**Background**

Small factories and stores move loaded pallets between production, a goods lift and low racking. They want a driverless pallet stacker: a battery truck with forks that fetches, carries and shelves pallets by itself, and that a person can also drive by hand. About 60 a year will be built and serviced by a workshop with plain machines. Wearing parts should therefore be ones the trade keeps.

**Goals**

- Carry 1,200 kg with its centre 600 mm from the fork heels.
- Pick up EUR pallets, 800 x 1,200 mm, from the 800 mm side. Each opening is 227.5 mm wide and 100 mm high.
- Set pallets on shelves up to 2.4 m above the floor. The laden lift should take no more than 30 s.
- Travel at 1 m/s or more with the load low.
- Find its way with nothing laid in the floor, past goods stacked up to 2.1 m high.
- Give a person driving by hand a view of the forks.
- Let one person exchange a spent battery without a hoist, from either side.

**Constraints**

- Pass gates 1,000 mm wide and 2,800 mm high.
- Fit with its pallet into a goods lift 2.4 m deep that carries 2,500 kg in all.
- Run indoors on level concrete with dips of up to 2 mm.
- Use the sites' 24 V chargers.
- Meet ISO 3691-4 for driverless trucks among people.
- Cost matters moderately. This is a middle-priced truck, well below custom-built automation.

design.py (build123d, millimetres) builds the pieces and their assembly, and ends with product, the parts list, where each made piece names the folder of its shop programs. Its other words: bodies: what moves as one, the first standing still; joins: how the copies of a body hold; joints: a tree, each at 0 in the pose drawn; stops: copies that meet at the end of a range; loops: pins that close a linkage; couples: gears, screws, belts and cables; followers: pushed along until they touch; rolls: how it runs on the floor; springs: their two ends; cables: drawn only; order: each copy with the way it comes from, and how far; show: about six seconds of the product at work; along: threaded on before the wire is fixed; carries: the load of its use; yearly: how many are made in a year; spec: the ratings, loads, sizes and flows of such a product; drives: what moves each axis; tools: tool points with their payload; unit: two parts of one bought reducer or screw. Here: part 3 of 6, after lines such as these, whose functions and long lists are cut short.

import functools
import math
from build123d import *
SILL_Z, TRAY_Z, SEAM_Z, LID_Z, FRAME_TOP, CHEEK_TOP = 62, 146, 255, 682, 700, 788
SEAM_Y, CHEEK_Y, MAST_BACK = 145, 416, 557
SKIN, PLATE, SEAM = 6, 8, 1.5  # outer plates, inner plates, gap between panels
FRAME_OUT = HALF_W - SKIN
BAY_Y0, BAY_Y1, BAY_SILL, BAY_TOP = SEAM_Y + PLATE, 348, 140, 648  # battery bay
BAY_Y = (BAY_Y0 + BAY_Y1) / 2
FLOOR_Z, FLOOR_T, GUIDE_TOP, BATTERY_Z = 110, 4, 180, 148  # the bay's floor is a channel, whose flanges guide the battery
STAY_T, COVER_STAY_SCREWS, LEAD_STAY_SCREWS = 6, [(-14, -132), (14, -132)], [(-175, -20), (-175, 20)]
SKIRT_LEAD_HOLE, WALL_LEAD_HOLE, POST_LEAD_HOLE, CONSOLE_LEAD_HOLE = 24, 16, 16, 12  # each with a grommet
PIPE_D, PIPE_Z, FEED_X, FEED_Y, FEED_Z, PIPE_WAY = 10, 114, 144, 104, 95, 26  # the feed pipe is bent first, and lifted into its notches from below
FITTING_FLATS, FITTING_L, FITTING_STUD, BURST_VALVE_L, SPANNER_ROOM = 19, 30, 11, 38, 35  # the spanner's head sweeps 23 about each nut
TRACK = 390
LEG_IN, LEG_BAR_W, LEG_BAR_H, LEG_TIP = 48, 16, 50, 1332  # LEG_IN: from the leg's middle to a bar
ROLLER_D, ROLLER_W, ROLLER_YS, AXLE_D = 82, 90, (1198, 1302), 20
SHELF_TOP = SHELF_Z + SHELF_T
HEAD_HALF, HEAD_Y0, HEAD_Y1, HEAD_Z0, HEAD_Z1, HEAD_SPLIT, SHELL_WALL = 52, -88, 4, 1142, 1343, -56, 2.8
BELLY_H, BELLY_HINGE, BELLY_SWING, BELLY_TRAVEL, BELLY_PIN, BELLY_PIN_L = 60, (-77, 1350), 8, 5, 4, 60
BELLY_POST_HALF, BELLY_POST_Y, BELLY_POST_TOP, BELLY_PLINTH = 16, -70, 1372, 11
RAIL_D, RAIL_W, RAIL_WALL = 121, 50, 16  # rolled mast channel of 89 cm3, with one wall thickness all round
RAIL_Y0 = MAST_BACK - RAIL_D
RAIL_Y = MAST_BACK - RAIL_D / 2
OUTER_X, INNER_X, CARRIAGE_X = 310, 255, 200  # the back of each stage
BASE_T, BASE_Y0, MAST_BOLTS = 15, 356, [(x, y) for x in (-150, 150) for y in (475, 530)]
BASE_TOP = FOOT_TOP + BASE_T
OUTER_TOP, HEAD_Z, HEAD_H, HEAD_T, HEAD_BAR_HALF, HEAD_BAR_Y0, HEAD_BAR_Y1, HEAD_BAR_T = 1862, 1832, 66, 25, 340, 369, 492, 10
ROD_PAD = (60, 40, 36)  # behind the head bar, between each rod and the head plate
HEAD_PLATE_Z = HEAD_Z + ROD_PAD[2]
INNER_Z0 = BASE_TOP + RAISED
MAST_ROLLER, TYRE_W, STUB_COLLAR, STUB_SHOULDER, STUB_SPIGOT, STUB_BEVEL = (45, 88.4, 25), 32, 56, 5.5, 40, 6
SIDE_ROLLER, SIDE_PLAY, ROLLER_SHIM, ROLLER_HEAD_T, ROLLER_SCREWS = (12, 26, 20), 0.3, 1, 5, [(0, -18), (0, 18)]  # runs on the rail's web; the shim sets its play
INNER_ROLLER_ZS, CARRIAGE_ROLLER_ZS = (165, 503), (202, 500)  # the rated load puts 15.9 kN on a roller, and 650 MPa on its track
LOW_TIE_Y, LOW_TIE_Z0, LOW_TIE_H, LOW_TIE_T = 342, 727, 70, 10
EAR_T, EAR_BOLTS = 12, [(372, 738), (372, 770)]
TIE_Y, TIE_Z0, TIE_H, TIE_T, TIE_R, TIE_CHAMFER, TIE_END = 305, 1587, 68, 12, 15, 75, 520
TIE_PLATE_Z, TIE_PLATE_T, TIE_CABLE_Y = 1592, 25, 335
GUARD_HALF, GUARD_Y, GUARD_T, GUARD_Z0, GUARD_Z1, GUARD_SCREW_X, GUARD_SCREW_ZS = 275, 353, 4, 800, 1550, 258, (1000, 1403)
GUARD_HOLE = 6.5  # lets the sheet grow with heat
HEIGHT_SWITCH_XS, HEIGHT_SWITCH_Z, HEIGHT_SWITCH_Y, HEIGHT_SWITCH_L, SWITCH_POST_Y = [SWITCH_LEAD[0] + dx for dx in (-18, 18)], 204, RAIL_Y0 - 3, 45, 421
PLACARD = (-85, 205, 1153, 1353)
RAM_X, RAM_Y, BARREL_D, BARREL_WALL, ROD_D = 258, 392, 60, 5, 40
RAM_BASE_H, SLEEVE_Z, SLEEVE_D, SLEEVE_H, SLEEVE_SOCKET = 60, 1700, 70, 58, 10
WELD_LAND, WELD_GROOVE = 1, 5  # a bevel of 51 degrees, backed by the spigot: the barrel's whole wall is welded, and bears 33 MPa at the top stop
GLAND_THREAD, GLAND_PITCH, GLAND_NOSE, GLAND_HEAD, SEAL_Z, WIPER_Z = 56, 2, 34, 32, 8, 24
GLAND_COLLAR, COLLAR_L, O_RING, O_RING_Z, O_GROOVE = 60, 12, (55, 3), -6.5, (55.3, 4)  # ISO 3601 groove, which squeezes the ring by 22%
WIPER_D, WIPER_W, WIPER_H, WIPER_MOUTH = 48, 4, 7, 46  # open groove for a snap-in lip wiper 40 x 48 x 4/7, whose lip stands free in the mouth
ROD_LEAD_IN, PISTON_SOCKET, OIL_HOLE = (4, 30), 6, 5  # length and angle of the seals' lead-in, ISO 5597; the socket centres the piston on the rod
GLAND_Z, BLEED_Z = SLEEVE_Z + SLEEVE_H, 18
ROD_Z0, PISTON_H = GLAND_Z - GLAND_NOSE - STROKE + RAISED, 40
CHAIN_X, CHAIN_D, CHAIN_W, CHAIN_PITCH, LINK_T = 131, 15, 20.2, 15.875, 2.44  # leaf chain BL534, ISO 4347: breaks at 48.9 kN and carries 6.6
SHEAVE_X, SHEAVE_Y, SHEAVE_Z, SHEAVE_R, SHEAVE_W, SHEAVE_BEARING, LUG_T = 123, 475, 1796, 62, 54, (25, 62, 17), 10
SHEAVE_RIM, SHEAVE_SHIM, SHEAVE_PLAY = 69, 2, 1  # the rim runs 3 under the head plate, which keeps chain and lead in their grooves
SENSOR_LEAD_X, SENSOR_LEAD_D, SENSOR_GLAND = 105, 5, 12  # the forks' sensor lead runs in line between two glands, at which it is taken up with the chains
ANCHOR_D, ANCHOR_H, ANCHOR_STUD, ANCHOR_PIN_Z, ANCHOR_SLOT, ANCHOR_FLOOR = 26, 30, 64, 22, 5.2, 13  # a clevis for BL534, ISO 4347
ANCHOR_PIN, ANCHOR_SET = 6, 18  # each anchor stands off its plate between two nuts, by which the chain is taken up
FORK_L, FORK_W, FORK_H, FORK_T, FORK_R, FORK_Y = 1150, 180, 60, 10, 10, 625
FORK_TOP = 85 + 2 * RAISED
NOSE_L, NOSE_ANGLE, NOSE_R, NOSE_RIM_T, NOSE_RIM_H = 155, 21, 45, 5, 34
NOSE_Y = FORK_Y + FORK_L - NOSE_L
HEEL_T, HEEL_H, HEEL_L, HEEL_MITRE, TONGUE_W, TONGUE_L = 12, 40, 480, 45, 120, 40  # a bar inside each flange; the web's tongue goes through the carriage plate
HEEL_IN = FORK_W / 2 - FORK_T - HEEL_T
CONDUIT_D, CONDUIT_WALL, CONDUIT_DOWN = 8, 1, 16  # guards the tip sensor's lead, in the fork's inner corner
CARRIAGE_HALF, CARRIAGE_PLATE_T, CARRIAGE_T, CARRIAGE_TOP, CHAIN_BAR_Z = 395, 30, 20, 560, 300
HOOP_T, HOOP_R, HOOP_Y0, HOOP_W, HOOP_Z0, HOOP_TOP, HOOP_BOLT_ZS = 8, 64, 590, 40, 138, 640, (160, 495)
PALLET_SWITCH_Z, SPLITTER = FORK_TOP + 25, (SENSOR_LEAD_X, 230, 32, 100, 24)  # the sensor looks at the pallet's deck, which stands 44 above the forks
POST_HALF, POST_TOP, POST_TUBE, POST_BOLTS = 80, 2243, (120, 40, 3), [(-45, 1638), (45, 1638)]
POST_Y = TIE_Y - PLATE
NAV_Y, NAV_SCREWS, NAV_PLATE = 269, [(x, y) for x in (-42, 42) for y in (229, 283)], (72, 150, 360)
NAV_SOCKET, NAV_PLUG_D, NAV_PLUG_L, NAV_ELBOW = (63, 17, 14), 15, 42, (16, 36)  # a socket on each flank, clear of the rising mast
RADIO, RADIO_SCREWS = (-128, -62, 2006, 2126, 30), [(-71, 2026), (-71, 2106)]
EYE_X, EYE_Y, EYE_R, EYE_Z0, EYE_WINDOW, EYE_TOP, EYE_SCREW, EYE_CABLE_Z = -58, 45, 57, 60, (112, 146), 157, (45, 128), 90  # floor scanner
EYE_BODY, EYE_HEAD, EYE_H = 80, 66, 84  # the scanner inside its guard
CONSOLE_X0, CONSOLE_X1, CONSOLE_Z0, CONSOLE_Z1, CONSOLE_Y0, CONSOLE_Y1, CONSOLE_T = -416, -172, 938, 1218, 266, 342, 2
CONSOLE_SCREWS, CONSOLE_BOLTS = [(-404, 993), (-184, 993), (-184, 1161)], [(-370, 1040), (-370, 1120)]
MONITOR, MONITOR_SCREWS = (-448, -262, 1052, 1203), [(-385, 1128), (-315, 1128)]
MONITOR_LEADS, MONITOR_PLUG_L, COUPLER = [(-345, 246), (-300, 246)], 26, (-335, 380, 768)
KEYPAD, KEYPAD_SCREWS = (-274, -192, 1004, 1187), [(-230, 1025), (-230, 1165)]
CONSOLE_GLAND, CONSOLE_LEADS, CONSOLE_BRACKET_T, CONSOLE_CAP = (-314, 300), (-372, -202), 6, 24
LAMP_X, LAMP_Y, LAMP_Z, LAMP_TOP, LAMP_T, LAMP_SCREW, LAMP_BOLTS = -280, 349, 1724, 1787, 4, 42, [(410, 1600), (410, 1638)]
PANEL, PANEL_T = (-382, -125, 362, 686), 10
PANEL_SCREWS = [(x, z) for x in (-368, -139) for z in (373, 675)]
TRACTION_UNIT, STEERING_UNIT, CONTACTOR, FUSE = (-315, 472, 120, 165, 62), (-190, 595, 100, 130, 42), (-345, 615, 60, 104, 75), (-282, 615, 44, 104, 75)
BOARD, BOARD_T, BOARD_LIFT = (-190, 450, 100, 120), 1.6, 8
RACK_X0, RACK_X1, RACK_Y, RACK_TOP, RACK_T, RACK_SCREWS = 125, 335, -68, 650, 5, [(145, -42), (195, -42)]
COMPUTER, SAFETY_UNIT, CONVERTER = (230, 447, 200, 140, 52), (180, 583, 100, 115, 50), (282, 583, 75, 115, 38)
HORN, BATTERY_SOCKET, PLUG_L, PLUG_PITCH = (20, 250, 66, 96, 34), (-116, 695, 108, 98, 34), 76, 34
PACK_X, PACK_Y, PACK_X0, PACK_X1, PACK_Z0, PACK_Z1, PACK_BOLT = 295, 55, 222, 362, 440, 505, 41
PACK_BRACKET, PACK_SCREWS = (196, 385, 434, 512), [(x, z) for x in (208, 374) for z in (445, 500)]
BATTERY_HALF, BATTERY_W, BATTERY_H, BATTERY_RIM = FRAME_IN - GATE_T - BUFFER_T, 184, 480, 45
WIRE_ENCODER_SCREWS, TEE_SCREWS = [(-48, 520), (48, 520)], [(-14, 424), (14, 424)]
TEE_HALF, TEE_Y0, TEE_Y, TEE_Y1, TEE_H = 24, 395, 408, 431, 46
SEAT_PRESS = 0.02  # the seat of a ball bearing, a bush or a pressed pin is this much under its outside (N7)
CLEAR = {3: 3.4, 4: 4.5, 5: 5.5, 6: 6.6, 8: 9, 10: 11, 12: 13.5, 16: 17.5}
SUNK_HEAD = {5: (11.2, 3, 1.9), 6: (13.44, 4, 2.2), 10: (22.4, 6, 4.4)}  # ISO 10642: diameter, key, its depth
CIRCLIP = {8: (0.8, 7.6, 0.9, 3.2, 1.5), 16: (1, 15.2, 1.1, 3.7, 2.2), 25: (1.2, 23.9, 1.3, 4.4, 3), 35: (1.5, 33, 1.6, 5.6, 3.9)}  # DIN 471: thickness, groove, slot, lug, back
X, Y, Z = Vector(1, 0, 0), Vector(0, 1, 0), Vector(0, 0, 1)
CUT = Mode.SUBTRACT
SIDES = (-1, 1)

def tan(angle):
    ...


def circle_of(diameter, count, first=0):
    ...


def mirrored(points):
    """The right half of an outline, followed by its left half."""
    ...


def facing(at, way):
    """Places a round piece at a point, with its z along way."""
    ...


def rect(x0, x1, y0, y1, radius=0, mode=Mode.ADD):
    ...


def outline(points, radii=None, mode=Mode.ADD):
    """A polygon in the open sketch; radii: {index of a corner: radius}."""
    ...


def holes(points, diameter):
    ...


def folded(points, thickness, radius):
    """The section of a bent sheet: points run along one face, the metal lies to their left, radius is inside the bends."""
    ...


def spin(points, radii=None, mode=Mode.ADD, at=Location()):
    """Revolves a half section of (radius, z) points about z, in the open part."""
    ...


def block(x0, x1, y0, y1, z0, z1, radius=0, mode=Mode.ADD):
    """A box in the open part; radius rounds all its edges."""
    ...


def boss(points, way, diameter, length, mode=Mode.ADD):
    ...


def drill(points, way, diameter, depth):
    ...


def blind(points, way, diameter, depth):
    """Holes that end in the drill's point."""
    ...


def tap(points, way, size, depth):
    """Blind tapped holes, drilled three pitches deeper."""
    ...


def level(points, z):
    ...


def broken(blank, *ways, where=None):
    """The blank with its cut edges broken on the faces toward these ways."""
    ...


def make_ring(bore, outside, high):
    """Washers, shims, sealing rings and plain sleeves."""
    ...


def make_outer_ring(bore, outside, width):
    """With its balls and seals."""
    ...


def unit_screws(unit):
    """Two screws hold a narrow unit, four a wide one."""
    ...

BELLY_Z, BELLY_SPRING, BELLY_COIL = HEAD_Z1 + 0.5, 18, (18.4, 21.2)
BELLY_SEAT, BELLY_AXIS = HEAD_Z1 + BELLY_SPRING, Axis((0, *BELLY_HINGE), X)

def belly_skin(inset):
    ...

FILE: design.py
def make_belly_button():
    """At rest its spring boss leans on the hinge post; pressed, its sloping rim lies flat on the head."""
    low, half = HEAD_Z1 + BELLY_PLINTH, HEAD_SPLIT - BELLY_POST_Y
    with BuildPart() as hollow:
        add(belly_skin(SHELL_WALL + 0.5))
        block(-half, half, BELLY_POST_Y, HEAD_SPLIT + half, low, BELLY_POST_TOP, mode=CUT)
        drill([(0, HEAD_SPLIT, low)], Z, 18, BELLY_H)
        for s in SIDES:  # knuckles
            drill([(s * (BELLY_POST_HALF + 0.4), *BELLY_HINGE)], s * X, 10, HEAD_HALF)
    with BuildPart() as button:
        add(belly_skin(0))
        add(hollow.part, mode=CUT)
        add(Solid.make_box(200, 200, 20, Plane((-100, -100, HEAD_Z1 - 20))).rotate(BELLY_AXIS, BELLY_SWING), mode=CUT)
        drill([(0, HEAD_SPLIT, low)], Z, 23, BELLY_SEAT - low)
        drill([(-BELLY_PIN_L / 2 - 1, *BELLY_HINGE)], X, BELLY_PIN + 0.3, 2 * HEAD_HALF)
    return button.part


def make_belly_spring():
    return make_ring(*BELLY_COIL, BELLY_SPRING)


def make_stop_button():
    with BuildPart() as button:
        spin([(0, -16), (11, -16), (11, 0), (15, 0), (15, 16), (9, 17), (9, 22), (16, 23), (16, 32), (0, 34)], {4: 1.5, 8: 4})
    return button.part


def make_key_switch():
    with BuildPart() as switch:
        spin([(0, -16), (11, -16), (11, 0), (15, 0), (15, 8), (10, 12), (0, 12)])
        block(-10, 10, -1.25, 1.25, 11, 22, 1)
    return switch.part


def make_contact_block():
    with BuildPart() as contacts:
        block(-15, 15, -20, 20, -48, 0, 2)
        drill([(0, 0, 0)], -Z, 22, 16)
    return contacts.part


# ---------------------------------------------------------------- Mast

def rail(z0, z1, stubs):
    """A channel with its back on x = 0 and its flanges toward +x."""
    with BuildPart() as channel:
        block(0, RAIL_W, -RAIL_D / 2, RAIL_D / 2, z0, z1)
        block(RAIL_WALL, RAIL_W, RAIL_WALL - RAIL_D / 2, RAIL_D / 2 - RAIL_WALL, z0, z1, mode=CUT)
        if stubs:
            drill([(0, 0, z) for z in stubs], X, STUB_SPIGOT, RAIL_WALL)
    return channel.part


def make_outer_rail():
    return rail(BASE_TOP, OUTER_TOP, ())


def make_inner_rail():
    return rail(INNER_Z0, HEAD_PLATE_Z, INNER_ROLLER_ZS)


def make_mast_base():
    with BuildPart() as base:
        with BuildSketch():
            rect(-OUTER_X, OUTER_X, BASE_Y0, MAST_BACK)
            rect(-SPANNER_ROOM, SPANNER_ROOM, 0, TEE_Y0, 8, CUT)
            holes(MAST_BOLTS, CLEAR[16])
            holes([(s * RAM_X, RAM_Y) for s in SIDES], CLEAR[10])
            holes(WIRE_ENCODER_SCREWS, 5)
            holes(TEE_SCREWS, 6)
        extrude(amount=BASE_T)
    return base.part


def make_switch_post():
    left, right = HEIGHT_SWITCH_XS[0] - 15, HEIGHT_SWITCH_XS[1] + 15
    with BuildPart() as post:
        with BuildSketch():
            outline([(left, BASE_TOP), (right, BASE_TOP), (right, HEIGHT_SWITCH_Z + 15), (left, HEIGHT_SWITCH_Z + 15)], {2: 8, 3: 8})
            holes([(x, HEIGHT_SWITCH_Z) for x in HEIGHT_SWITCH_XS], 12.5)
        extrude(amount=STAY_T)
    return post.part


def lower_tie_blank():
    with BuildPart() as tie:
        extrude(folded([(-OUTER_X, RAIL_Y0), (-OUTER_X, LOW_TIE_Y), (OUTER_X, LOW_TIE_Y), (OUTER_X, RAIL_Y0)], LOW_TIE_T, 12), LOW_TIE_H, Z)
    return tie.part


def make_lower_tie():
    return broken(lower_tie_blank(), Z, -Z)


def make_mast_ear():
    with BuildPart() as ear:
        with BuildSketch():
            outline([(OUTER_X, LOW_TIE_Z0 - 5), (FRAME_OUT - 2, LOW_TIE_Z0 - 5), (FRAME_OUT - 2, CHEEK_TOP), (OUTER_X, CHEEK_TOP)], {1: 4, 2: 4})
            holes(EAR_BOLTS, CLEAR[8])
        extrude(amount=EAR_T / 2, both=True)
    return ear.part


TIE_HALF = OUTER_X + TIE_T


def upper_tie_blank():
    line = [(TIE_HALF - TIE_CHAMFER, TIE_Y), (TIE_HALF, TIE_Y + TIE_CHAMFER), (TIE_HALF, TIE_END)]
    with BuildPart() as tie:
        extrude(folded([(-x, y) for x, y in line[::-1]] + line, TIE_T, TIE_R), TIE_H, Z)
        drill([(x, TIE_Y, z - TIE_Z0) for x, z in POST_BOLTS], Y, 12, TIE_T)
        drill([(-TIE_HALF, y, z - TIE_Z0) for y, z in LAMP_BOLTS], X, 6, TIE_T)
    return tie.part


def make_upper_tie():
    return broken(upper_tie_blank(), Z, -Z, Y)

def make_tie_plate():
    """Stiffens the tie and takes the chains' fixed ends. The rams float in it, so that the mast's play puts no side load on their glands."""
    slant = TIE_CHAMFER - TIE_T * (2 - math.sqrt(2))
    front, back = TIE_Y + TIE_T, RAIL_Y0 - 4
    with BuildPart() as plate:
        with BuildSketch():
            outline(mirrored([(OUTER_X - slant, front), (OUTER_X, front + slant), (OUTER_X, RAIL_Y0), (OUTER_X - 30, RAIL_Y0), (OUTER_X - 34, back)]), {k: TIE_R + 1 for k in (0, 1, 8, 9)})
            holes([(s * RAM_X, RAM_Y) for s in SIDES], BARREL_D + 5)
            holes([(s * CHAIN_X, SHEAVE_Y - SHEAVE_R) for s in SIDES], CLEAR[16])
            holes([(SENSOR_LEAD_X, SHEAVE_Y - SHEAVE_R)], SENSOR_GLAND)
            rect(-30, 30, TIE_CABLE_Y - 3, TIE_CABLE_Y + 25, 10, CUT)
        extrude(amount=TIE_PLATE_T)
    return plate.part


def make_guard_lug():
    """For the right side; the left one is turned over."""
    with BuildPart() as lug:
        extrude(Pos(0, 0, -20) * folded([(GUARD_SCREW_X - 16, GUARD_Y), (OUTER_X, GUARD_Y), (OUTER_X, RAIL_Y0)], 5, 5), 40, Z)
        drill([(GUARD_SCREW_X, GUARD_Y, 0)], Y, 5, 5)
    return lug.part


GUARD_SCREWS = [(s * GUARD_SCREW_X, z) for s in SIDES for z in GUARD_SCREW_ZS]


def make_mast_guard():
    with BuildPart() as guard:
        with BuildSketch():
            rect(-GUARD_HALF, GUARD_HALF, GUARD_Z0, GUARD_Z1, 10)
            holes(GUARD_SCREWS, GUARD_HOLE)
        extrude(amount=GUARD_T)
    return guard.part


def make_placard():
    with BuildPart() as placard:
        with BuildSketch():
            rect(*PLACARD, 2)
        extrude(amount=1)
    return placard.part


def make_inner_tie():
    with BuildPart() as tie:
        with BuildSketch():
            rect(RAIL_W - INNER_X, INNER_X - RAIL_W, INNER_Z0 + 30, INNER_Z0 + 130)
        extrude(amount=15)
    return tie.part


def head_plate_blank():
    """Its back corners are cut away, so that it sinks between the outer rails."""
    half, front, notch = HEAD_BAR_HALF - HEAD_BAR_T, HEAD_BAR_Y0 + HEAD_BAR_T, RAIL_Y0 - 6
    with BuildPart() as plate:
        with BuildSketch():
            outline(mirrored([(half, front), (half, notch), (INNER_X, notch), (INNER_X, MAST_BACK + 8)]), {0: 13, 2: 6, 5: 6, 7: 13})
        extrude(amount=HEAD_T)
        drill([(s * RAM_X, RAM_Y, 0) for s in SIDES], Z, CLEAR[10], HEAD_T)
    return plate.part


def make_head_plate():
    return broken(head_plate_blank(), Z, -Z)


def make_rod_pad():
    """About the rod's axis."""
    wide, deep, high = ROD_PAD
    front = HEAD_BAR_Y0 + HEAD_BAR_T - RAM_Y
    with BuildPart() as pad:
        block(-wide / 2, wide / 2, front, front + deep, 0, high)
        drill([(0, 0, 0)], Z, CLEAR[10], high)
    return pad.part


def head_bar_blank():
    with BuildPart() as bar:
        extrude(folded([(-HEAD_BAR_HALF, HEAD_BAR_Y1), (-HEAD_BAR_HALF, HEAD_BAR_Y0), (HEAD_BAR_HALF, HEAD_BAR_Y0), (HEAD_BAR_HALF, HEAD_BAR_Y1)], HEAD_BAR_T, 12), HEAD_H, Z)
    return bar.part


def make_head_bar():
    return broken(head_bar_blank(), Z, -Z, Y)


def make_sheave_lug():
    with BuildPart() as lug:  # about the sheave's pin
        with BuildSketch():
            outline(mirrored([(52, -56), (52, HEAD_PLATE_Z - SHEAVE_Z)]), {0: 20, 3: 20})
            holes([(0, 0)], SHEAVE_BEARING[0])
        extrude(amount=LUG_T)
    return lug.part


def make_sheave():
    """With a wide groove for the chain and a narrow one for the forks' sensor lead."""
    half, seat, wide, rim = SHEAVE_W / 2, (SHEAVE_BEARING[1] - SEAT_PRESS) / 2, SHEAVE_BEARING[2], SHEAVE_RIM
    grooves = [(SENSOR_LEAD_X - SHEAVE_X, SENSOR_LEAD_D / 2 + 0.5, SHEAVE_R - SENSOR_LEAD_D / 2), (CHAIN_X - SHEAVE_X, CHAIN_W / 2 + 0.9, SHEAVE_R - CHAIN_D / 2)]
    with BuildPart() as sheave:
        spin([(seat + 0.6, -half), (rim, -half), *[p for z, w, r in grooves for p in ((rim, z - w), (r, z - w), (r, z + w), (rim, z + w))], (rim, half), (seat + 0.6, half),
              (seat, half - 0.6), (seat, half - wide), (seat - 3, half - wide), (seat - 3, wide - half), (seat, wide - half), (seat, 0.6 - half)])
    return sheave.part


SHEAVE_SPAN = SHEAVE_W / 2 + SHEAVE_SHIM + SHEAVE_PLAY / 2  # from the sheave's middle to a lug; the lugs are welded on a gauge, and the shims are picked to suit
SHEAVE_GRIP = 2 * (SHEAVE_SPAN + LUG_T) + SHEAVE_PLAY


def make_sheave_pin():
    r, grip, (_, groove, slot, *_) = SHEAVE_BEARING[0] / 2 - 0.01, SHEAVE_GRIP, CIRCLIP[SHEAVE_BEARING[0]]
    with BuildPart() as pin:
        spin([(0, -4), (15, -4), (16, -3), (16, 0), (r, 0), (r, grip), (groove / 2, grip), (groove / 2, grip + slot), (r, grip + slot), (r, grip + 4), (r - 1, grip + 5), (0, grip + 5)])
    return pin.part


# A combined roller, along its stub from the back of the stage that carries it
STUB_L = STUB_SHOULDER + MAST_ROLLER[2]
ROLLER_HEAD_Z, SIDE_ROLLER_Z = STUB_L + ROLLER_SHIM, OUTER_X - RAIL_WALL - INNER_X - SIDE_PLAY - SIDE_ROLLER[1] / 2
ROLLER_POCKET, ROLLER_POCKET_Z = (SIDE_ROLLER[2] + 9, SIDE_ROLLER[1] + 1, 3), SIDE_ROLLER_Z - SIDE_ROLLER[1] / 2 - ROLLER_SHIM - 0.5


def make_mast_roller():
    _, outside, width = MAST_ROLLER
    with BuildPart() as roller:  # its tyre stands out over the head
        add(make_outer_ring(*MAST_ROLLER))
        spin([(38, width - 1), (outside / 2, width - 1), (outside / 2, TYRE_W - 0.6), (outside / 2 - 0.6, TYRE_W), (38, TYRE_W)])
    return roller.part


def make_roller_stub():
    """Welded round its shoulder, and from behind in the bevel, which is ground flush: 55 MPa in the spigot under the rated load."""
    r, collar, spigot = MAST_ROLLER[0] / 2 - 0.01, STUB_COLLAR / 2, STUB_SPIGOT / 2 - 0.05
    with BuildPart() as stub:
        spin([(0, -RAIL_WALL), (spigot - STUB_BEVEL, -RAIL_WALL), (spigot, STUB_BEVEL - RAIL_WALL), (spigot, 0), (collar, 0), (collar, STUB_SHOULDER), (r, STUB_SHOULDER), (r, STUB_L - 0.6), (r - 0.6, STUB_L), (0, STUB_L)])
        with BuildSketch(Plane.XY.offset(ROLLER_POCKET_Z)):
            RectangleRounded(*ROLLER_POCKET)
        extrude(amount=STUB_L, mode=CUT)
        drill(level(ROLLER_SCREWS, STUB_L), -Z, 5, 13)
    return stub.part


def make_roller_shim():
    with BuildPart() as shim:
        with BuildSketch():
            Circle(STUB_COLLAR / 2)
            RectangleRounded(*ROLLER_POCKET, mode=CUT)
            holes(ROLLER_SCREWS, CLEAR[5])
        extrude(amount=ROLLER_SHIM)
    return shim.part


def make_roller_head():
    """Clamps the big roller's inner ring, and carries the side roller on a pin."""
    (pin, outside, wide), top = SIDE_ROLLER, ROLLER_HEAD_Z + ROLLER_HEAD_T
    end = [(-wide / 2 - 0.1, 0, SIDE_ROLLER_Z)]
    with BuildPart() as head:
        boss([(0, 0, ROLLER_HEAD_Z)], Z, STUB_COLLAR, ROLLER_HEAD_T)
        with BuildSketch(Plane.XY.offset(ROLLER_HEAD_Z)):
            RectangleRounded(*[size - 0.1 for size in ROLLER_POCKET])
        extrude(amount=SIDE_ROLLER_Z - pin / 2 - 2 - ROLLER_HEAD_Z)
        block(-wide / 2 - 0.1, wide / 2 + 0.1, -outside, outside, 0, ROLLER_HEAD_Z, mode=CUT)
        drill(end, X, outside + 0.6, wide + 0.2)
        boss(end, X, pin - 0.08, wide + 0.2)
        with Locations(*level(ROLLER_SCREWS, top)):
            CounterSinkHole(CLEAR[5] / 2, SUNK_HEAD[5][0] / 2, counter_sink_angle=90)
    return head.part


# ---------------------------------------------------------------- Rams and chain anchors

BARREL_BORE, BARREL_Z0 = BARREL_D - 2 * BARREL_WALL, BASE_TOP + RAM_BASE_H


def ram_base_blank():
    spigot = BARREL_BORE / 2 - 0.1
    return [(0, 0), (BARREL_D / 2 - 1, 0), (BARREL_D / 2, 1), (BARREL_D / 2, RAM_BASE_H - WELD_GROOVE), (BARREL_BORE / 2 + WELD_LAND, RAM_BASE_H), (spigot, RAM_BASE_H),
            (spigot, RAM_BASE_H + 7), (spigot - 1, RAM_BASE_H + 8), (0, RAM_BASE_H + 8)]


PORT_Z, PORT_THREAD, PORT_DEPTH = PIPE_Z - BASE_TOP, 14, 33
PORT_FACE, PORT_SPOT = 27, 25  # port M14 x 1.5, ISO 9974-1: the fitting seals on a flat spot face


def make_ram_base():
    with BuildPart() as base:
        spin(ram_base_blank())
        tap([(0, 0, 0)], Z, 10, 14)
        drill([(0, 0, RAM_BASE_H + 8)], -Z, 8, RAM_BASE_H + 8 - PORT_Z)
        drill([(PORT_FACE, 0, PORT_Z)], X, PORT_SPOT, BARREL_D / 2 - PORT_FACE)
        drill([(PORT_FACE, 0, PORT_Z)], -X, PORT_THREAD, 14)
        blind([(PORT_FACE, 0, PORT_Z)], -X, PORT_THREAD - 1.5, PORT_DEPTH)
    return base.part


def make_ram_barrel():
    return make_ring(BARREL_BORE, BARREL_D, SLEEVE_Z + SLEEVE_SOCKET - BARREL_Z0)


SLEEVE_STEP = SLEEVE_H - COLLAR_L - 2  # where the O-ring's bore ends and the thread begins


def make_ram_sleeve():
    thread, socket, bore = GLAND_THREAD / 2, BARREL_D / 2 + 0.1, GLAND_COLLAR / 2
    with BuildPart() as sleeve:
        spin([(socket, 0), (SLEEVE_D / 2, 0), (SLEEVE_D / 2, SLEEVE_H), (bore + 0.9, SLEEVE_H), (bore, SLEEVE_H - 2.5), (bore, SLEEVE_STEP), (thread, SLEEVE_STEP), (thread, SLEEVE_SOCKET), (socket, SLEEVE_SOCKET)])
        drill([(0, 0, BLEED_Z)], X, 8, SLEEVE_D)  # lets the air out from under the gland
    return sleeve.part


GLAND_PINS, PISTON_SINK, OIL_HOLES = [(-29, 0), (29, 0)], (18, 12), circle_of(42, 4)


def make_ram_gland():
    bore, thread, relief, mouth, groove = ROD_D / 2 + 0.04, GLAND_THREAD / 2, GLAND_THREAD / 2 - 1.5, WIPER_MOUTH / 2, WIPER_D / 2
    collar, root, low, high = GLAND_COLLAR / 2 - 0.04, O_GROOVE[0] / 2, O_RING_Z - O_GROOVE[1] / 2, O_RING_Z + O_GROOVE[1] / 2
    with BuildPart() as gland:
        spin([(bore, -GLAND_NOSE), (relief, -GLAND_NOSE), (thread, 1.5 - GLAND_NOSE), (thread, -COLLAR_L - 4), (relief, -COLLAR_L - 4), (relief, -COLLAR_L), (collar, -COLLAR_L),
              (collar, low), (root, low), (root, high), (collar, high), (collar, 0), (SLEEVE_D / 2, 0), (SLEEVE_D / 2, GLAND_HEAD - 1), (SLEEVE_D / 2 - 1, GLAND_HEAD), (mouth, GLAND_HEAD),
              (mouth, WIPER_Z + WIPER_W), (groove, WIPER_Z + WIPER_W), (groove, WIPER_Z), (bore, WIPER_Z), (bore, SEAL_Z + 8), (25, SEAL_Z + 8), (25, SEAL_Z), (bore, SEAL_Z)])
        blind(level(GLAND_PINS, GLAND_HEAD), -Z, 5, 6)  # for a pin spanner
    return gland.part


def make_rod_seal():
    with BuildPart() as seal:  # U-cup with its lips down, as wide as they stand free: the groove squeezes them by 12%
        spin([(19.65, 0), (21.2, 0), (22.5, 4), (23.8, 0), (25.35, 0), (24.8, 7.6), (20.2, 7.6)])
    return seal.part


def make_rod_wiper():
    r, heel = ROD_D / 2, WIPER_D / 2
    with BuildPart() as wiper:  # its lip points up, as narrow as it stands free: 0.5 into the rod
        spin([(r + 0.75, 0), (heel, 0), (heel, WIPER_W), (WIPER_MOUTH / 2 - 0.5, WIPER_W), (r + 0.5, WIPER_H), (r - 0.5, WIPER_H), (r + 0.75, WIPER_W)])
    return wiper.part


def make_ram_rod():
    r, length, (lead_in, angle) = ROD_D / 2, HEAD_Z - ROD_Z0, ROD_LEAD_IN
    with BuildPart() as rod:
        spin([(0, -PISTON_SOCKET), (r, -PISTON_SOCKET), (r, length - lead_in), (r - lead_in * tan(angle), length), (0, length)])
        tap([(0, 0, -PISTON_SOCKET)], Z, 10, 26)
        tap([(0, 0, length)], -Z, 10, 22)
    return rod.part


def make_ram_piston():
    """Only guides and stops the rod: oil passes through it."""
    r, socket, floor = BARREL_BORE / 2 - 0.15, ROD_D / 2 + 0.03, PISTON_H - PISTON_SOCKET
    with BuildPart() as piston:
        spin([(CLEAR[10] / 2, 0), (r - 1, 0), (r, 1), (r, PISTON_H - 1), (r - 1, PISTON_H), (socket + 0.5, PISTON_H), (socket, PISTON_H - 0.5), (socket, floor), (CLEAR[10] / 2, floor)])
        drill([(0, 0, 0)], Z, *PISTON_SINK)
        drill(level(OIL_HOLES, 0), Z, OIL_HOLE, PISTON_H)
    return piston.part


def anchor_blank():
    r = ANCHOR_D / 2
    return [(0, -ANCHOR_STUD), (6.5, -ANCHOR_STUD), (8, 1.5 - ANCHOR_STUD), (8, -4), (6.5, -4), (6.5, 0), (r, 0), (r, ANCHOR_H - 1), (r - 1, ANCHOR_H), (0, ANCHOR_H)]


LINK_XS, SPLIT_PIN_X = [s * 1.5 * LINK_T for s in SIDES], ANCHOR_D / 2 + 1.2


def make_chain_anchor():
    with BuildPart() as anchor:
        spin(anchor_blank())
        for x in LINK_XS:
            block(x - ANCHOR_SLOT / 2, x + ANCHOR_SLOT / 2, -20, 20, ANCHOR_FLOOR, ANCHOR_H, mode=CUT)
        drill([(-20, 0, ANCHOR_PIN_Z)], X, ANCHOR_PIN, 40)
    return anchor.part


def make_chain_end():
    """The chain's last link, about the anchor's pin: two pairs of plates on their rivet."""
    with BuildPart() as link:
        for x in LINK_XS:
            with BuildSketch(Plane.YZ.offset(x)):
                SlotCenterPoint((0, CHAIN_PITCH / 2), (0, 0), CHAIN_D)
                holes([(0, 0)], ANCHOR_PIN)
            extrude(amount=LINK_T, both=True)
        boss([(-CHAIN_W / 2, 0, CHAIN_PITCH)], X, ANCHOR_PIN, CHAIN_W)
    return link.part


def make_chain_pin():
    r, head, tip = ANCHOR_PIN / 2 - 0.02, -ANCHOR_D / 2, SPLIT_PIN_X + 3.8
    with BuildPart() as pin:  # along x
        spin([(0, head - 2), (4.5, head - 2), (5, head - 1.5), (5, head), (r, head), (r, tip - 1), (r - 0.6, tip), (0, tip)], at=facing((0, 0, 0), X))
        drill([(SPLIT_PIN_X, 0, -r)], Z, 1.6, 2 * r)
    return pin.part


# ---------------------------------------------------------------- Carriage and forks

FORK_Z0, CHAIN_Y = FORK_TOP - FORK_H, SHEAVE_Y + SHEAVE_R
CARRIAGE_Y = FORK_Y - CARRIAGE_PLATE_T


def carriage_plate_blank():
    leg, under, slot = TRACK / 2, FORK_TOP - FORK_T, TONGUE_W / 2 + 0.5
    with BuildPart() as plate:
        with BuildSketch():
            outline(mirrored([(leg + FORK_W / 2 + 12, FORK_Z0), (CARRIAGE_HALF, HOOP_Z0), (CARRIAGE_HALF, CARRIAGE_TOP)]))
            rect(-165, 165, 345, CARRIAGE_TOP - 50, 25, CUT)
            for s in SIDES:
                rect(s * 240, s * 355, 260, CARRIAGE_TOP - 50, 25, CUT)
                rect(s * leg - HEEL_IN, s * leg + HEEL_IN, FORK_Z0, under, mode=CUT)  # over the leg
                rect(s * leg - slot, s * leg + slot, under, FORK_TOP, mode=CUT)  # for the fork's tongue, which is welded on both faces
                rect(s * (leg - HEEL_IN - HEEL_T), s * leg, FORK_Z0 + HEEL_H, under, mode=CUT)  # for the tip sensor's lead
            holes([(0, PALLET_SWITCH_Z)], 18)
        extrude(amount=CARRIAGE_PLATE_T)
        tap(level(unit_screws(SPLITTER), CARRIAGE_PLATE_T), -Z, 5, 12)
        for s in SIDES:
            tap([(s * CARRIAGE_HALF, z, CARRIAGE_PLATE_T / 2) for z in HOOP_BOLT_ZS], -s * X, 8, 16)
    return plate.part


def make_carriage_plate():
    return broken(carriage_plate_blank(), Z, -Z)


def make_carriage_cheek():
    low, high = CARRIAGE_ROLLER_ZS
    with BuildPart() as cheek:
        with BuildSketch():
            outline([(RAIL_Y - 40, low - 40), (CARRIAGE_Y, low - 40), (CARRIAGE_Y, high + 40), (RAIL_Y - 40, high + 40)], {0: 20, 3: 20})
            holes([(RAIL_Y, z) for z in CARRIAGE_ROLLER_ZS], STUB_SPIGOT)
        extrude(amount=CARRIAGE_T)
    return cheek.part


def make_chain_bar():
    half = CARRIAGE_X - CARRIAGE_T
    with BuildPart() as bar:
        with BuildSketch():
            rect(-half, half, CHAIN_Y - 26, CARRIAGE_Y)
            holes([(s * CHAIN_X, CHAIN_Y) for s in SIDES], CLEAR[16])
            holes([(0, CHAIN_Y)], 6)
            holes([(SENSOR_LEAD_X, CHAIN_Y)], SENSOR_GLAND)
        extrude(amount=CARRIAGE_T)
    return bar.part


def fork_blank():
    """Along y from its heel, with its top on z = 0."""
    half, length = FORK_W / 2, NOSE_Y - FORK_Y
    with BuildPart() as fork:
        extrude(Plane.XZ * folded([(half, -FORK_H), (half, 0), (-half, 0), (-half, -FORK_H)], FORK_T, FORK_R), length, Y)
        block(-TONGUE_W / 2, TONGUE_W / 2, -TONGUE_L, 0, -FORK_T, 0)
        with BuildSketch(Plane.YZ):  # the flanges taper to the nose
            outline([(HEEL_L, -FORK_H), (length, -FORK_H), (length, -FORK_T - NOSE_RIM_H)])
        extrude(amount=half, both=True, mode=CUT)
        with BuildSketch():  # the load rollers stand up through these
            for y in ROLLER_YS:
                rect(-LEG_IN - 3, LEG_IN + 3, y - FORK_Y - 30, y - FORK_Y + 30, 6)
        extrude(amount=-FORK_T, mode=CUT)
    return fork.part


FORK_FACES = (Z, -Z, Vector(0, FORK_H - FORK_T - NOSE_RIM_H, HEEL_L + FORK_Y - NOSE_Y).normalized())  # the top, and the flanges' level and tapered undersides


def between_welds(edge):
    """A fork's ends are welded to the carriage plate and the nose."""
    return 1 < edge.center().Y < NOSE_Y - FORK_Y - 1


def make_fork():
    return broken(fork_blank(), *FORK_FACES, where=between_welds)


def make_heel_bar():
    """Along y, with its underside on z = 0. With two of them the fork's heel bears 105 MPa under the rated load, and three times that load without a set."""
    with BuildPart() as bar:
        with BuildSketch(Plane.YZ):
            outline([(0, 0), (HEEL_L, 0), (HEEL_L - HEEL_H * tan(HEEL_MITRE), HEEL_H), (0, HEEL_H)])
        extrude(amount=HEEL_T / 2, both=True)
    return bar.part


CONDUIT_L = NOSE_Y - FORK_Y
CONDUIT_X = TRACK / 2 - (FORK_W / 2 - FORK_T - FORK_R) - math.sqrt((FORK_R - CONDUIT_D / 2) ** 2 - (FORK_T + FORK_R - CONDUIT_DOWN) ** 2)  # it lies against the bend


def make_fork_conduit():
    return make_ring(CONDUIT_D - 2 * CONDUIT_WALL, CONDUIT_D, CONDUIT_L)


NOSE_APEX = FORK_W / 2 / tan(NOSE_ANGLE)
NOSE_TIP = NOSE_APEX - NOSE_R / math.sin(math.radians(NOSE_ANGLE)) + NOSE_R


def make_fork_nose():
    with BuildPart() as nose:
        with BuildSketch():
            outline([(-FORK_W / 2, 0), (FORK_W / 2, 0), (0, NOSE_APEX)], {2: NOSE_R})
        extrude(amount=FORK_T)
    return nose.part


def make_nose_rim():
    start = 3
    wide = FORK_W / 2 - start * tan(NOSE_ANGLE)
    with BuildPart() as rim:
        extrude(folded([(wide, start), (0, NOSE_APEX), (-wide, start)], NOSE_RIM_T, NOSE_R - NOSE_RIM_T), NOSE_RIM_H, Z)
        drill([(0, NOSE_TIP + 1, NOSE_RIM_H / 2)], -Y, 12, 10)  # for the tip sensor
    return rim.part


def backrest_hoop_blank():
    half = CARRIAGE_HALF + HOOP_T
    with BuildPart() as hoop:
        extrude(Plane.XZ * folded([(half, HOOP_Z0), (half, HOOP_TOP), (-half, HOOP_TOP), (-half, HOOP_Z0)], HOOP_T, HOOP_R), HOOP_W, Y)
        drill([(-half, FORK_Y - CARRIAGE_PLATE_T / 2 - HOOP_Y0, z) for z in HOOP_BOLT_ZS], X, CLEAR[8], 2 * half)
    return hoop.part


def make_backrest_hoop():
    return broken(backrest_hoop_blank(), Y, -Y)


# ---------------------------------------------------------------- Post, scanners, console and lamp

def post_plate_blank():
    with BuildPart() as plate:
        with BuildSketch():
            rect(-POST_HALF, POST_HALF, TIE_Z0 + 3, POST_TOP)
            holes(POST_BOLTS, CLEAR[12])
            holes(RADIO_SCREWS, 6)
        extrude(amount=PLATE)
    return plate.part


def make_post_plate():
    return broken(post_plate_blank(), Z, -Z)


POST_TUBE_Z, POST_LEAD_Z, RADIO_LEAD_Z = TIE_Z0 + TIE_H, POST_TOP - 22, RADIO[2] - 55
POST_LEADS = [(-1, RADIO_LEAD_Z), (-1, POST_LEAD_Z), (1, POST_LEAD_Z)]  # side, z


def make_post_tube():
    wide, deep, wall = POST_TUBE
    with BuildPart() as tube:
        with BuildSketch():
            RectangleRounded(wide, deep, 2 * wall)
            RectangleRounded(wide - 2 * wall, deep - 2 * wall, wall, mode=CUT)
        extrude(amount=POST_TOP - POST_TUBE_Z)
        for s, z in POST_LEADS:
            drill([(s * wide / 2, 0, z - POST_TUBE_Z)], -s * X, POST_LEAD_HOLE, wall)
    return tube.part


def post_gusset_blank():
    with BuildPart() as gusset:
        with BuildSketch():
            outline([(POST_Y, POST_TOP), (POST_Y - 105, POST_TOP), (POST_Y - 105, POST_TOP - 10), (POST_Y - 8, 1790), (POST_Y, 1790)])
        extrude(amount=PLATE)
    return gusset.part


def make_post_gusset():
    return broken(post_gusset_blank(), Z, -Z)


def make_scanner_plate():
    half, y0, y1 = NAV_PLATE
    with BuildPart() as plate:
        with BuildSketch():
            rect(-half, half, y0, y1, 12)
            holes(NAV_SCREWS, CLEAR[6])
        extrude(amount=PLATE)
    return plate.part


NAV_BODY, NAV_H = 140, 222


def make_scanner_body():
    with BuildPart() as body:
        with BuildSketch():
            RectangleRounded(115, 120, 34)
        extrude(amount=NAV_BODY)
        fillet(body.faces().sort_by(Axis.Z)[-1].edges(), 4)
        boss([(-NAV_SOCKET[0], *NAV_SOCKET[1:])], X, 12, 2 * NAV_SOCKET[0])  # sockets
        with BuildSketch(Plane.XZ.offset(57)):  # the sunken panel of its lamps
            rect(-27, 27, 48, 95, 5)
        extrude(amount=3, mode=CUT)
        drill([(x, y - NAV_Y, 0) for x, y in NAV_SCREWS], Z, 6, 12)
    return body.part


def make_straight_plug():
    r = NAV_PLUG_D / 2
    with BuildPart() as plug:
        spin([(0, 0), (r, 0), (r, NAV_PLUG_L - 12), (r - 2.5, NAV_PLUG_L), (0, NAV_PLUG_L)])
    return plug.part


def make_angled_plug():
    """Its lead leaves along x."""
    out, along = NAV_ELBOW
    with BuildPart() as plug:
        spin([(0, 0), (NAV_PLUG_D / 2, 0), (NAV_PLUG_D / 2, out + 7), (0, out + 7)], {2: 3})
        boss([(0, 0, out)], X, 11, along)
    return plug.part


def make_scanner_head():
    with BuildPart() as head:
        spin([(0, NAV_BODY), (54, NAV_BODY), (54, NAV_BODY + 16), (60, NAV_BODY + 16), (60, NAV_BODY + 21), (46, NAV_BODY + 27), (37, NAV_BODY + 44), (32, NAV_H), (0, NAV_H)], {6: 20, 7: 12})
        with BuildSketch(Plane.XY.offset(NAV_BODY + 20)):  # ribs round the hood
            with PolarLocations(40, 16):
                Rectangle(14, 3)
        extrude(amount=17)
    return head.part


def make_radio():
    x0, x1, z0, z1, deep = RADIO
    with BuildPart() as radio:
        block(x0, x1, z0, z1, 0, deep, 5)
        drill(level(RADIO_SCREWS, 0), Z, 5, 10)
    return radio.part


def make_radio_plug():
    x0, x1, z0, _, deep = RADIO
    with BuildPart() as plug:
        block((x0 + x1) / 2 - 16, (x0 + x1) / 2 + 16, z0 - 36, z0, deep / 2 - 7, deep / 2 + 7, 2)
    return plug.part


EYE_BASE_SCREWS = [(-20, -EYE_Y), (20, -EYE_Y)]


def make_scanner_guard():
    """About its back on the skirt."""
    low, high = EYE_WINDOW
    with BuildPart() as guard:
        with BuildSketch(Plane.XY.offset(EYE_Z0)):
            rect(-EYE_R, EYE_R, 7 - EYE_Y, 0)
            with Locations((0, 7 - EYE_Y)):
                Circle(EYE_R)
            rect(-EYE_R, EYE_R, 0, EYE_R, mode=CUT)
        extrude(amount=EYE_TOP - EYE_Z0)
        for z0, z1 in ((EYE_Z0 + 8, low - 3), (high + 3, EYE_TOP - 3)):  # hollow
            with BuildSketch(Plane.XY.offset(z0)):
                with Locations((0, 7 - EYE_Y)):
                    Circle(EYE_R - 3)
                rect(3 - EYE_R, EYE_R - 3, 7 - EYE_Y, 20)
            extrude(amount=z1 - z0, mode=CUT)
        block(-EYE_R - 1, EYE_R + 1, -120, -12, low, high, mode=CUT)
        for across, top in ((EYE_BODY + 1, low + 1), (EYE_HEAD + 2, EYE_TOP - 3)):  # the scanner goes in from behind
            with BuildSketch(Plane.XY.offset(EYE_Z0 + 8)):
                SlotCenterPoint((0, 0), (0, -EYE_Y), across)
            extrude(amount=top - EYE_Z0 - 8, mode=CUT)
        drill([(s * EYE_SCREW[0], 0, EYE_SCREW[1]) for s in SIDES], -Y, CLEAR[6], 12)
        drill(level(EYE_BASE_SCREWS, EYE_Z0), Z, CLEAR[4], 8)
        drill([(0, -88, EYE_TOP)], -Z, 6, 3)  # shows the scanner's status lamp
    return guard.part


def make_floor_scanner():
    (low, high), foot, half, r = EYE_WINDOW, EYE_Z0 + 8, EYE_BODY / 2, EYE_HEAD / 2
    with BuildPart() as scanner:
        with BuildSketch(Plane.XY.offset(foot)):
            Circle(half)
            outline(mirrored([(half, 0), (half, half)]), {1: 4, 2: 4})
        extrude(amount=low - foot)
        spin([(0, low), (r, low), (r, low + 4), (r - 5, low + 6), (r, high - 3), (r, foot + EYE_H), (0, foot + EYE_H)])
        drill([(x, 0, foot) for x, _ in EYE_BASE_SCREWS], Z, 4, 10)
    return scanner.part


def make_console_back():
    front = CONSOLE_Y0 + CONSOLE_T + 0.3
    with BuildPart() as back:
        extrude(Plane.YZ.offset(CONSOLE_X0) * folded([(front, CONSOLE_Z0), (CONSOLE_Y1, CONSOLE_Z0), (CONSOLE_Y1, CONSOLE_Z1), (front, CONSOLE_Z1)], CONSOLE_T, CONSOLE_T), CONSOLE_X1 - CONSOLE_X0, X)
        drill([(x, CONSOLE_Y1, z) for x, z in CONSOLE_SCREWS], -Y, CLEAR[4], CONSOLE_T)
        drill([(x, CONSOLE_Y1, z) for x, z in CONSOLE_BOLTS], -Y, CLEAR[6], CONSOLE_T)
        drill([(*CONSOLE_GLAND, CONSOLE_Z0)], Z, 16.5, CONSOLE_T)
        drill([(x, CONSOLE_GLAND[1], CONSOLE_Z0) for x in CONSOLE_LEADS], Z, CONSOLE_LEAD_HOLE, CONSOLE_T)
        drill([(*CONSOLE_GLAND, CONSOLE_Z1)], -Z, CONSOLE_CAP, CONSOLE_T)
    return back.part


def make_console_front():
    x0, x1 = CONSOLE_X0 - CONSOLE_T - 2.2, CONSOLE_X1 + CONSOLE_T + 2.2
    with BuildPart() as front:
        extrude(Pos(0, 0, CONSOLE_Z0) * folded([(x0, CONSOLE_Y1), (x0, CONSOLE_Y0), (x1, CONSOLE_Y0), (x1, CONSOLE_Y1)], CONSOLE_T, CONSOLE_T), CONSOLE_Z1 - CONSOLE_Z0, Z)
        drill([(x, CONSOLE_Y0, z) for x, z in CONSOLE_SCREWS + MONITOR_SCREWS + KEYPAD_SCREWS], Y, CLEAR[4], CONSOLE_T)
        drill([((KEYPAD[0] + KEYPAD[1]) / 2, CONSOLE_Y0, 1095)], Y, 16, CONSOLE_T)  # the keypad's lead
    return front.part


def make_console_stay():
    foot = LOW_TIE_Z0 + LOW_TIE_H
    with BuildPart() as stay:
        with BuildSketch():
            outline([(-270, foot), (-190, foot), (-176, CONSOLE_Z0 + 35), (-252, CONSOLE_Z0 + 35)])
        extrude(amount=CONSOLE_T)
    return stay.part


def make_console_bracket():
    low, high = CONSOLE_BOLTS[0][1] - 20, CONSOLE_BOLTS[1][1] + 20
    with BuildPart() as bracket:
        extrude(Pos(0, 0, low) * folded([(-400, CONSOLE_Y1), (-OUTER_X, CONSOLE_Y1), (-OUTER_X, RAIL_Y)], CONSOLE_BRACKET_T, CONSOLE_BRACKET_T), high - low, Z)
        drill([(x, CONSOLE_Y1, z) for x, z in CONSOLE_BOLTS], Y, 6, CONSOLE_BRACKET_T)
    return bracket.part


SCREEN = (MONITOR[0] + 14, MONITOR[1] - 12, MONITOR[2] + 28, MONITOR[3] - 21)


def make_monitor():
    x0, x1, z0, z1 = MONITOR
    with BuildPart() as monitor:
        block(x0, x1, z0, z1, 10, 32, 5)
        block(x0 + 45, x1 - 35, z0 + 35, z1 - 35, 0, 12)
        block(*SCREEN, 30, 33, mode=CUT)
        boss([(x0 + 51 + 13.5 * k, z0 + 11, 32) for k in (0, 1, 2, 5, 6, 7, 8)], Z, 7, 1.5)
        block(x0 + 89, x0 + 109, z0 + 8, z0 + 14, 31, 33.5)
        drill(level(MONITOR_SCREWS, 0), Z, 4, 10)
    return monitor.part


def make_monitor_plug():
    with BuildPart() as plug:
        spin([(0, 0), (5, 0), (5, MONITOR_PLUG_L - 10), (3, MONITOR_PLUG_L), (0, MONITOR_PLUG_L)])
    return plug.part


def make_lead_coupler():
    with BuildPart() as coupler:
        spin([(2, -17), (4, -17), (6.5, -10), (6.5, 10), (4, 17), (2, 17)])
    return coupler.part


def make_screen():
    with BuildPart() as screen:
        block(*SCREEN, 30, 31.5)
    return screen.part


READOUT = (KEYPAD[0] + 25, KEYPAD[1] - 10, KEYPAD[3] - 34, KEYPAD[3] - 11)

def make_keypad():
    x0, x1, z0, z1 = KEYPAD
    with BuildPart() as keypad:
        block(x0, x1, z0, z1, 0, 9, 2)
        block(*READOUT, 7, 10, mode=CUT)
        for column in (x0 + 41, x0 + 60):
            for row in range(4):
                block(column - 6, column + 6, z1 - 56 - 19 * row, z1 - 44 - 19 * row, 8, 11, 1)
        drill(level(KEYPAD_SCREWS, 0), Z, 4, 6.5)
    return keypad.part


def make_readout():
    with BuildPart() as readout:
        block(*READOUT, 7, 8.8)
    return readout.part


def make_console_cap():
    r = CONSOLE_CAP / 2
    with BuildPart() as cap:
        spin([(0, -CONSOLE_T - 2), (r - 0.5, -CONSOLE_T - 2), (r + 1, -CONSOLE_T), (r, -CONSOLE_T), (r, 0), (r + 3, 0), (r + 3, 5), (0, 5)], {6: 3})
    return cap.part


LAMP_SCREWS = [(LAMP_X, LAMP_Z + s * LAMP_SCREW) for s in SIDES]


def make_lamp_bracket():
    outer, low, high = -TIE_HALF - LAMP_T, TIE_Z0 + 3, LAMP_TOP
    with BuildPart() as bracket:
        extrude(Pos(0, 0, low) * folded([(outer, 428), (outer, LAMP_Y), (LAMP_X + 40, LAMP_Y)], LAMP_T, LAMP_T), high - low, Z)
        block(outer - 1, 0, LAMP_Y - 1, 392, low, TIE_Z0 + TIE_H + 5, mode=CUT)
        drill([(outer, y, z) for y, z in LAMP_BOLTS], X, CLEAR[6], LAMP_T)
        drill([(x, LAMP_Y, z) for x, z in LAMP_SCREWS], Y, 4, LAMP_T)
    return bracket.part


def make_lamp_base():
    with BuildPart() as base:
        with BuildSketch():
            SlotCenterToCenter(2 * LAMP_SCREW, 16, rotation=90)
            holes([(0, s * LAMP_SCREW) for s in SIDES], CLEAR[4])
        extrude(amount=5)
        boss([(0, 0, 0)], Z, 62, 8)
    return base.part


def make_lamp_lens():
    with BuildPart() as lens:
        spin([(0, 8), (30, 8), (30, 24), (28.5, 25), *[p for z in (32, 40, 48) for p in ((28.5, z), (27.5, z + 1), (28.5, z + 2))], (27, 76), (0, 78)], {13: 16})
    return lens.part


# ---------------------------------------------------------------- Electrics and hydraulics

PANEL_UNITS = (TRACTION_UNIT, STEERING_UNIT, CONTACTOR, FUSE)
RACK_UNITS = (COMPUTER, SAFETY_UNIT, CONVERTER)
BOARD_HOLES = [(a * (BOARD[2] / 2 - 5), b * (BOARD[3] / 2 - 5)) for a in SIDES for b in SIDES]
BOARD_SCREWS = [(BOARD[0] + x, BOARD[1] + z) for x, z in BOARD_HOLES]
PANEL_Y = SEAM_Y - PANEL_T
BOARD_Y = PANEL_Y - BOARD_LIFT
EAR = 3  # thickness of a unit's mounting ears


def make_control_panel():
    with BuildPart() as panel:  # also the controllers' heat sink
        with BuildSketch():
            rect(*PANEL, 6)
            holes(PANEL_SCREWS, CLEAR[6])
            holes([p for unit in PANEL_UNITS for p in unit_screws(unit)], 5)
            holes(BOARD_SCREWS, 3)
        extrude(amount=PANEL_T)
    return panel.part


def make_computer_rack():
    with BuildPart() as rack:
        extrude(Plane.YZ.offset(RACK_X0) * folded([(RACK_Y, RACK_TOP), (RACK_Y, SHELF_TOP), (RACK_Y + 40, SHELF_TOP)], RACK_T, RACK_T), RACK_X1 - RACK_X0, X)
        drill([(x, RACK_Y, z) for unit in RACK_UNITS for x, z in unit_screws(unit)], Y, 5, RACK_T)
        drill(level(RACK_SCREWS, SHELF_TOP), Z, CLEAR[6], RACK_T)
    return rack.part


def make_unit(unit, studs=0, fins=0, socket=0):
    """A bought electric unit on its base plate, with power studs, cooling fins or a signal socket on its face."""
    x, z, w, h, deep = unit
    with BuildPart() as case:
        with BuildSketch():
            rect(x - w / 2, x + w / 2, z - h / 2, z + h / 2, 4)
            holes(unit_screws(unit), CLEAR[5])
        extrude(amount=EAR)
        block(x - w / 2 + 1, x + w / 2 - 1, z - h / 2 + 15, z + h / 2 - 15, 1, deep - 8, 2)
        if studs:
            boss([(stud_x(unit, k, studs), stud_z(unit), deep - 8) for k in range(studs)], Z, 12, 8)
        for k in range(fins):
            block(x - w / 2 + 6, x + w / 2 - 6, z + h / 2 - 24 - 9 * k, z + h / 2 - 21 - 9 * k, deep - 9, deep)
        if socket:
            block(x - socket / 2, x + socket / 2, z - h / 2 + 20, z - h / 2 + 36, deep - 9, deep, 1)
    return case.part


def stud_x(unit, k, studs):
    return unit[0] + (k - (studs - 1) / 2) * 22


def stud_z(unit):
    return unit[1] + unit[3] / 2 - 28


def make_interface_board():
    with BuildPart() as board:
        with BuildSketch():
            Rectangle(BOARD[2], BOARD[3])
            holes(BOARD_HOLES, 3.2)
        extrude(amount=BOARD_T)
    return board.part


BATTERY_TOP = BATTERY_Z + BATTERY_H
CELL_TOP, POLE_Y, POLE_H = BATTERY_TOP - BATTERY_RIM, BAY_Y + 55, 24
CELL_XS = [62 * (k - 5.5) for k in range(12)]


def make_battery():
    with BuildPart() as battery:
        for inset, z, mode in ((0, BATTERY_Z, Mode.ADD), (4, CELL_TOP, CUT)):  # the round corners lead it in between the guides
            with BuildSketch(Plane.XY.offset(z)):
                rect(inset - BATTERY_HALF, BATTERY_HALF - inset, BAY_Y - BATTERY_W / 2 + inset, BAY_Y + BATTERY_W / 2 - inset, 8 - inset)
            extrude(amount=BATTERY_TOP - z, mode=mode)
        with BuildSketch(Plane.YZ):  # for a hand or a hook
            rect(BAY_Y - 45, BAY_Y + 45, CELL_TOP + 6, BATTERY_TOP - 14, 12)
        extrude(amount=BATTERY_HALF, both=True, mode=CUT)
        boss([(x, BAY_Y, CELL_TOP) for x in CELL_XS], Z, 34, 24)  # filler caps
        for k, x in enumerate(CELL_XS[:-1]):  # cell links
            y = BAY_Y + (55 if k % 2 else -55)
            block(x - 10, x + 72, y - 11, y + 11, CELL_TOP - 1, CELL_TOP + 18)
        boss([(CELL_XS[k], POLE_Y, CELL_TOP) for k in (0, -1)], Z, 22, POLE_H)  # end poles
    return battery.part


PLUG_X0, PLUG_OUT = BATTERY_SOCKET[0] + BATTERY_SOCKET[2] / 2 - 1, BATTERY_SOCKET[4] - 8


def make_battery_plug():
    """The free half, on the battery's leads. It is pulled by its handle, and goes on the charger."""
    z, half = BATTERY_SOCKET[1], BATTERY_SOCKET[3] / 2 - 15
    with BuildPart() as plug:
        block(PLUG_X0, PLUG_X0 + PLUG_L, BAY_Y0 + EAR, BAY_Y0 + PLUG_OUT, z - half, z + half, 2)
        with BuildSketch(Plane.YZ.offset(PLUG_X0 + PLUG_L / 2)):
            rect(BAY_Y0 + PLUG_OUT - 10, BAY_Y0 + PLUG_OUT + 40, z - half + 2, z + half - 2, 8)
            rect(BAY_Y0 + PLUG_OUT + 2, BAY_Y0 + PLUG_OUT + 28, z - half + 10, z + half - 10, 5, CUT)
        extrude(amount=8, both=True)
    return plug.part


PACK_TOP, PACK_EARS, TANK_SCREWS = 690, [(48, 48), (-48, -48)], [(60, 0, PACK_Z0 - 6), (-60, 0, PACK_Z0 - 6)]
PACK, PACK_BACK, PACK_Z = Vector(PACK_X, PACK_Y, 0), SEAM_Y - PLATE, (PACK_Z0 + PACK_Z1) / 2
PACK_BOLTS = [(PACK_X + s * PACK_BOLT, PACK_Z) for s in SIDES]
VALVE_COIL, PRESSURE_SENSOR, PACK_PORT = Vector(PACK_X0 - 52, PACK_Y, PACK_Z), Vector(PACK_X0 - 40, 12, PACK_Z), Vector(PACK_X0 - 14, FEED_Y, PACK_Z)  # their free ends
SOLENOID_X, SOLENOID_STUDS = -76, [Vector(-76, y, PACK_TOP - 40) for y in (12, -12)]  # in, out
PUMP_PLUS, PUMP_MINUS = Vector(-20, -12, PACK_TOP + 10), Vector(-68, 0, PACK_Z1 + 35)  # the motor's own terminals


def make_pump_bracket():
    """Goes on the pump first, and with it on the bulkhead from the front."""
    with BuildPart() as bracket:
        with BuildSketch():
            rect(*PACK_BRACKET, 4)
            holes(PACK_SCREWS, CLEAR[8])
        extrude(amount=PLATE)
        with Locations(*[Plane((x, z, 0), z_dir=-Z).location for x, z in PACK_BOLTS]):
            CounterSinkHole(CLEAR[10] / 2, SUNK_HEAD[10][0] / 2, counter_sink_angle=90)
    return bracket.part
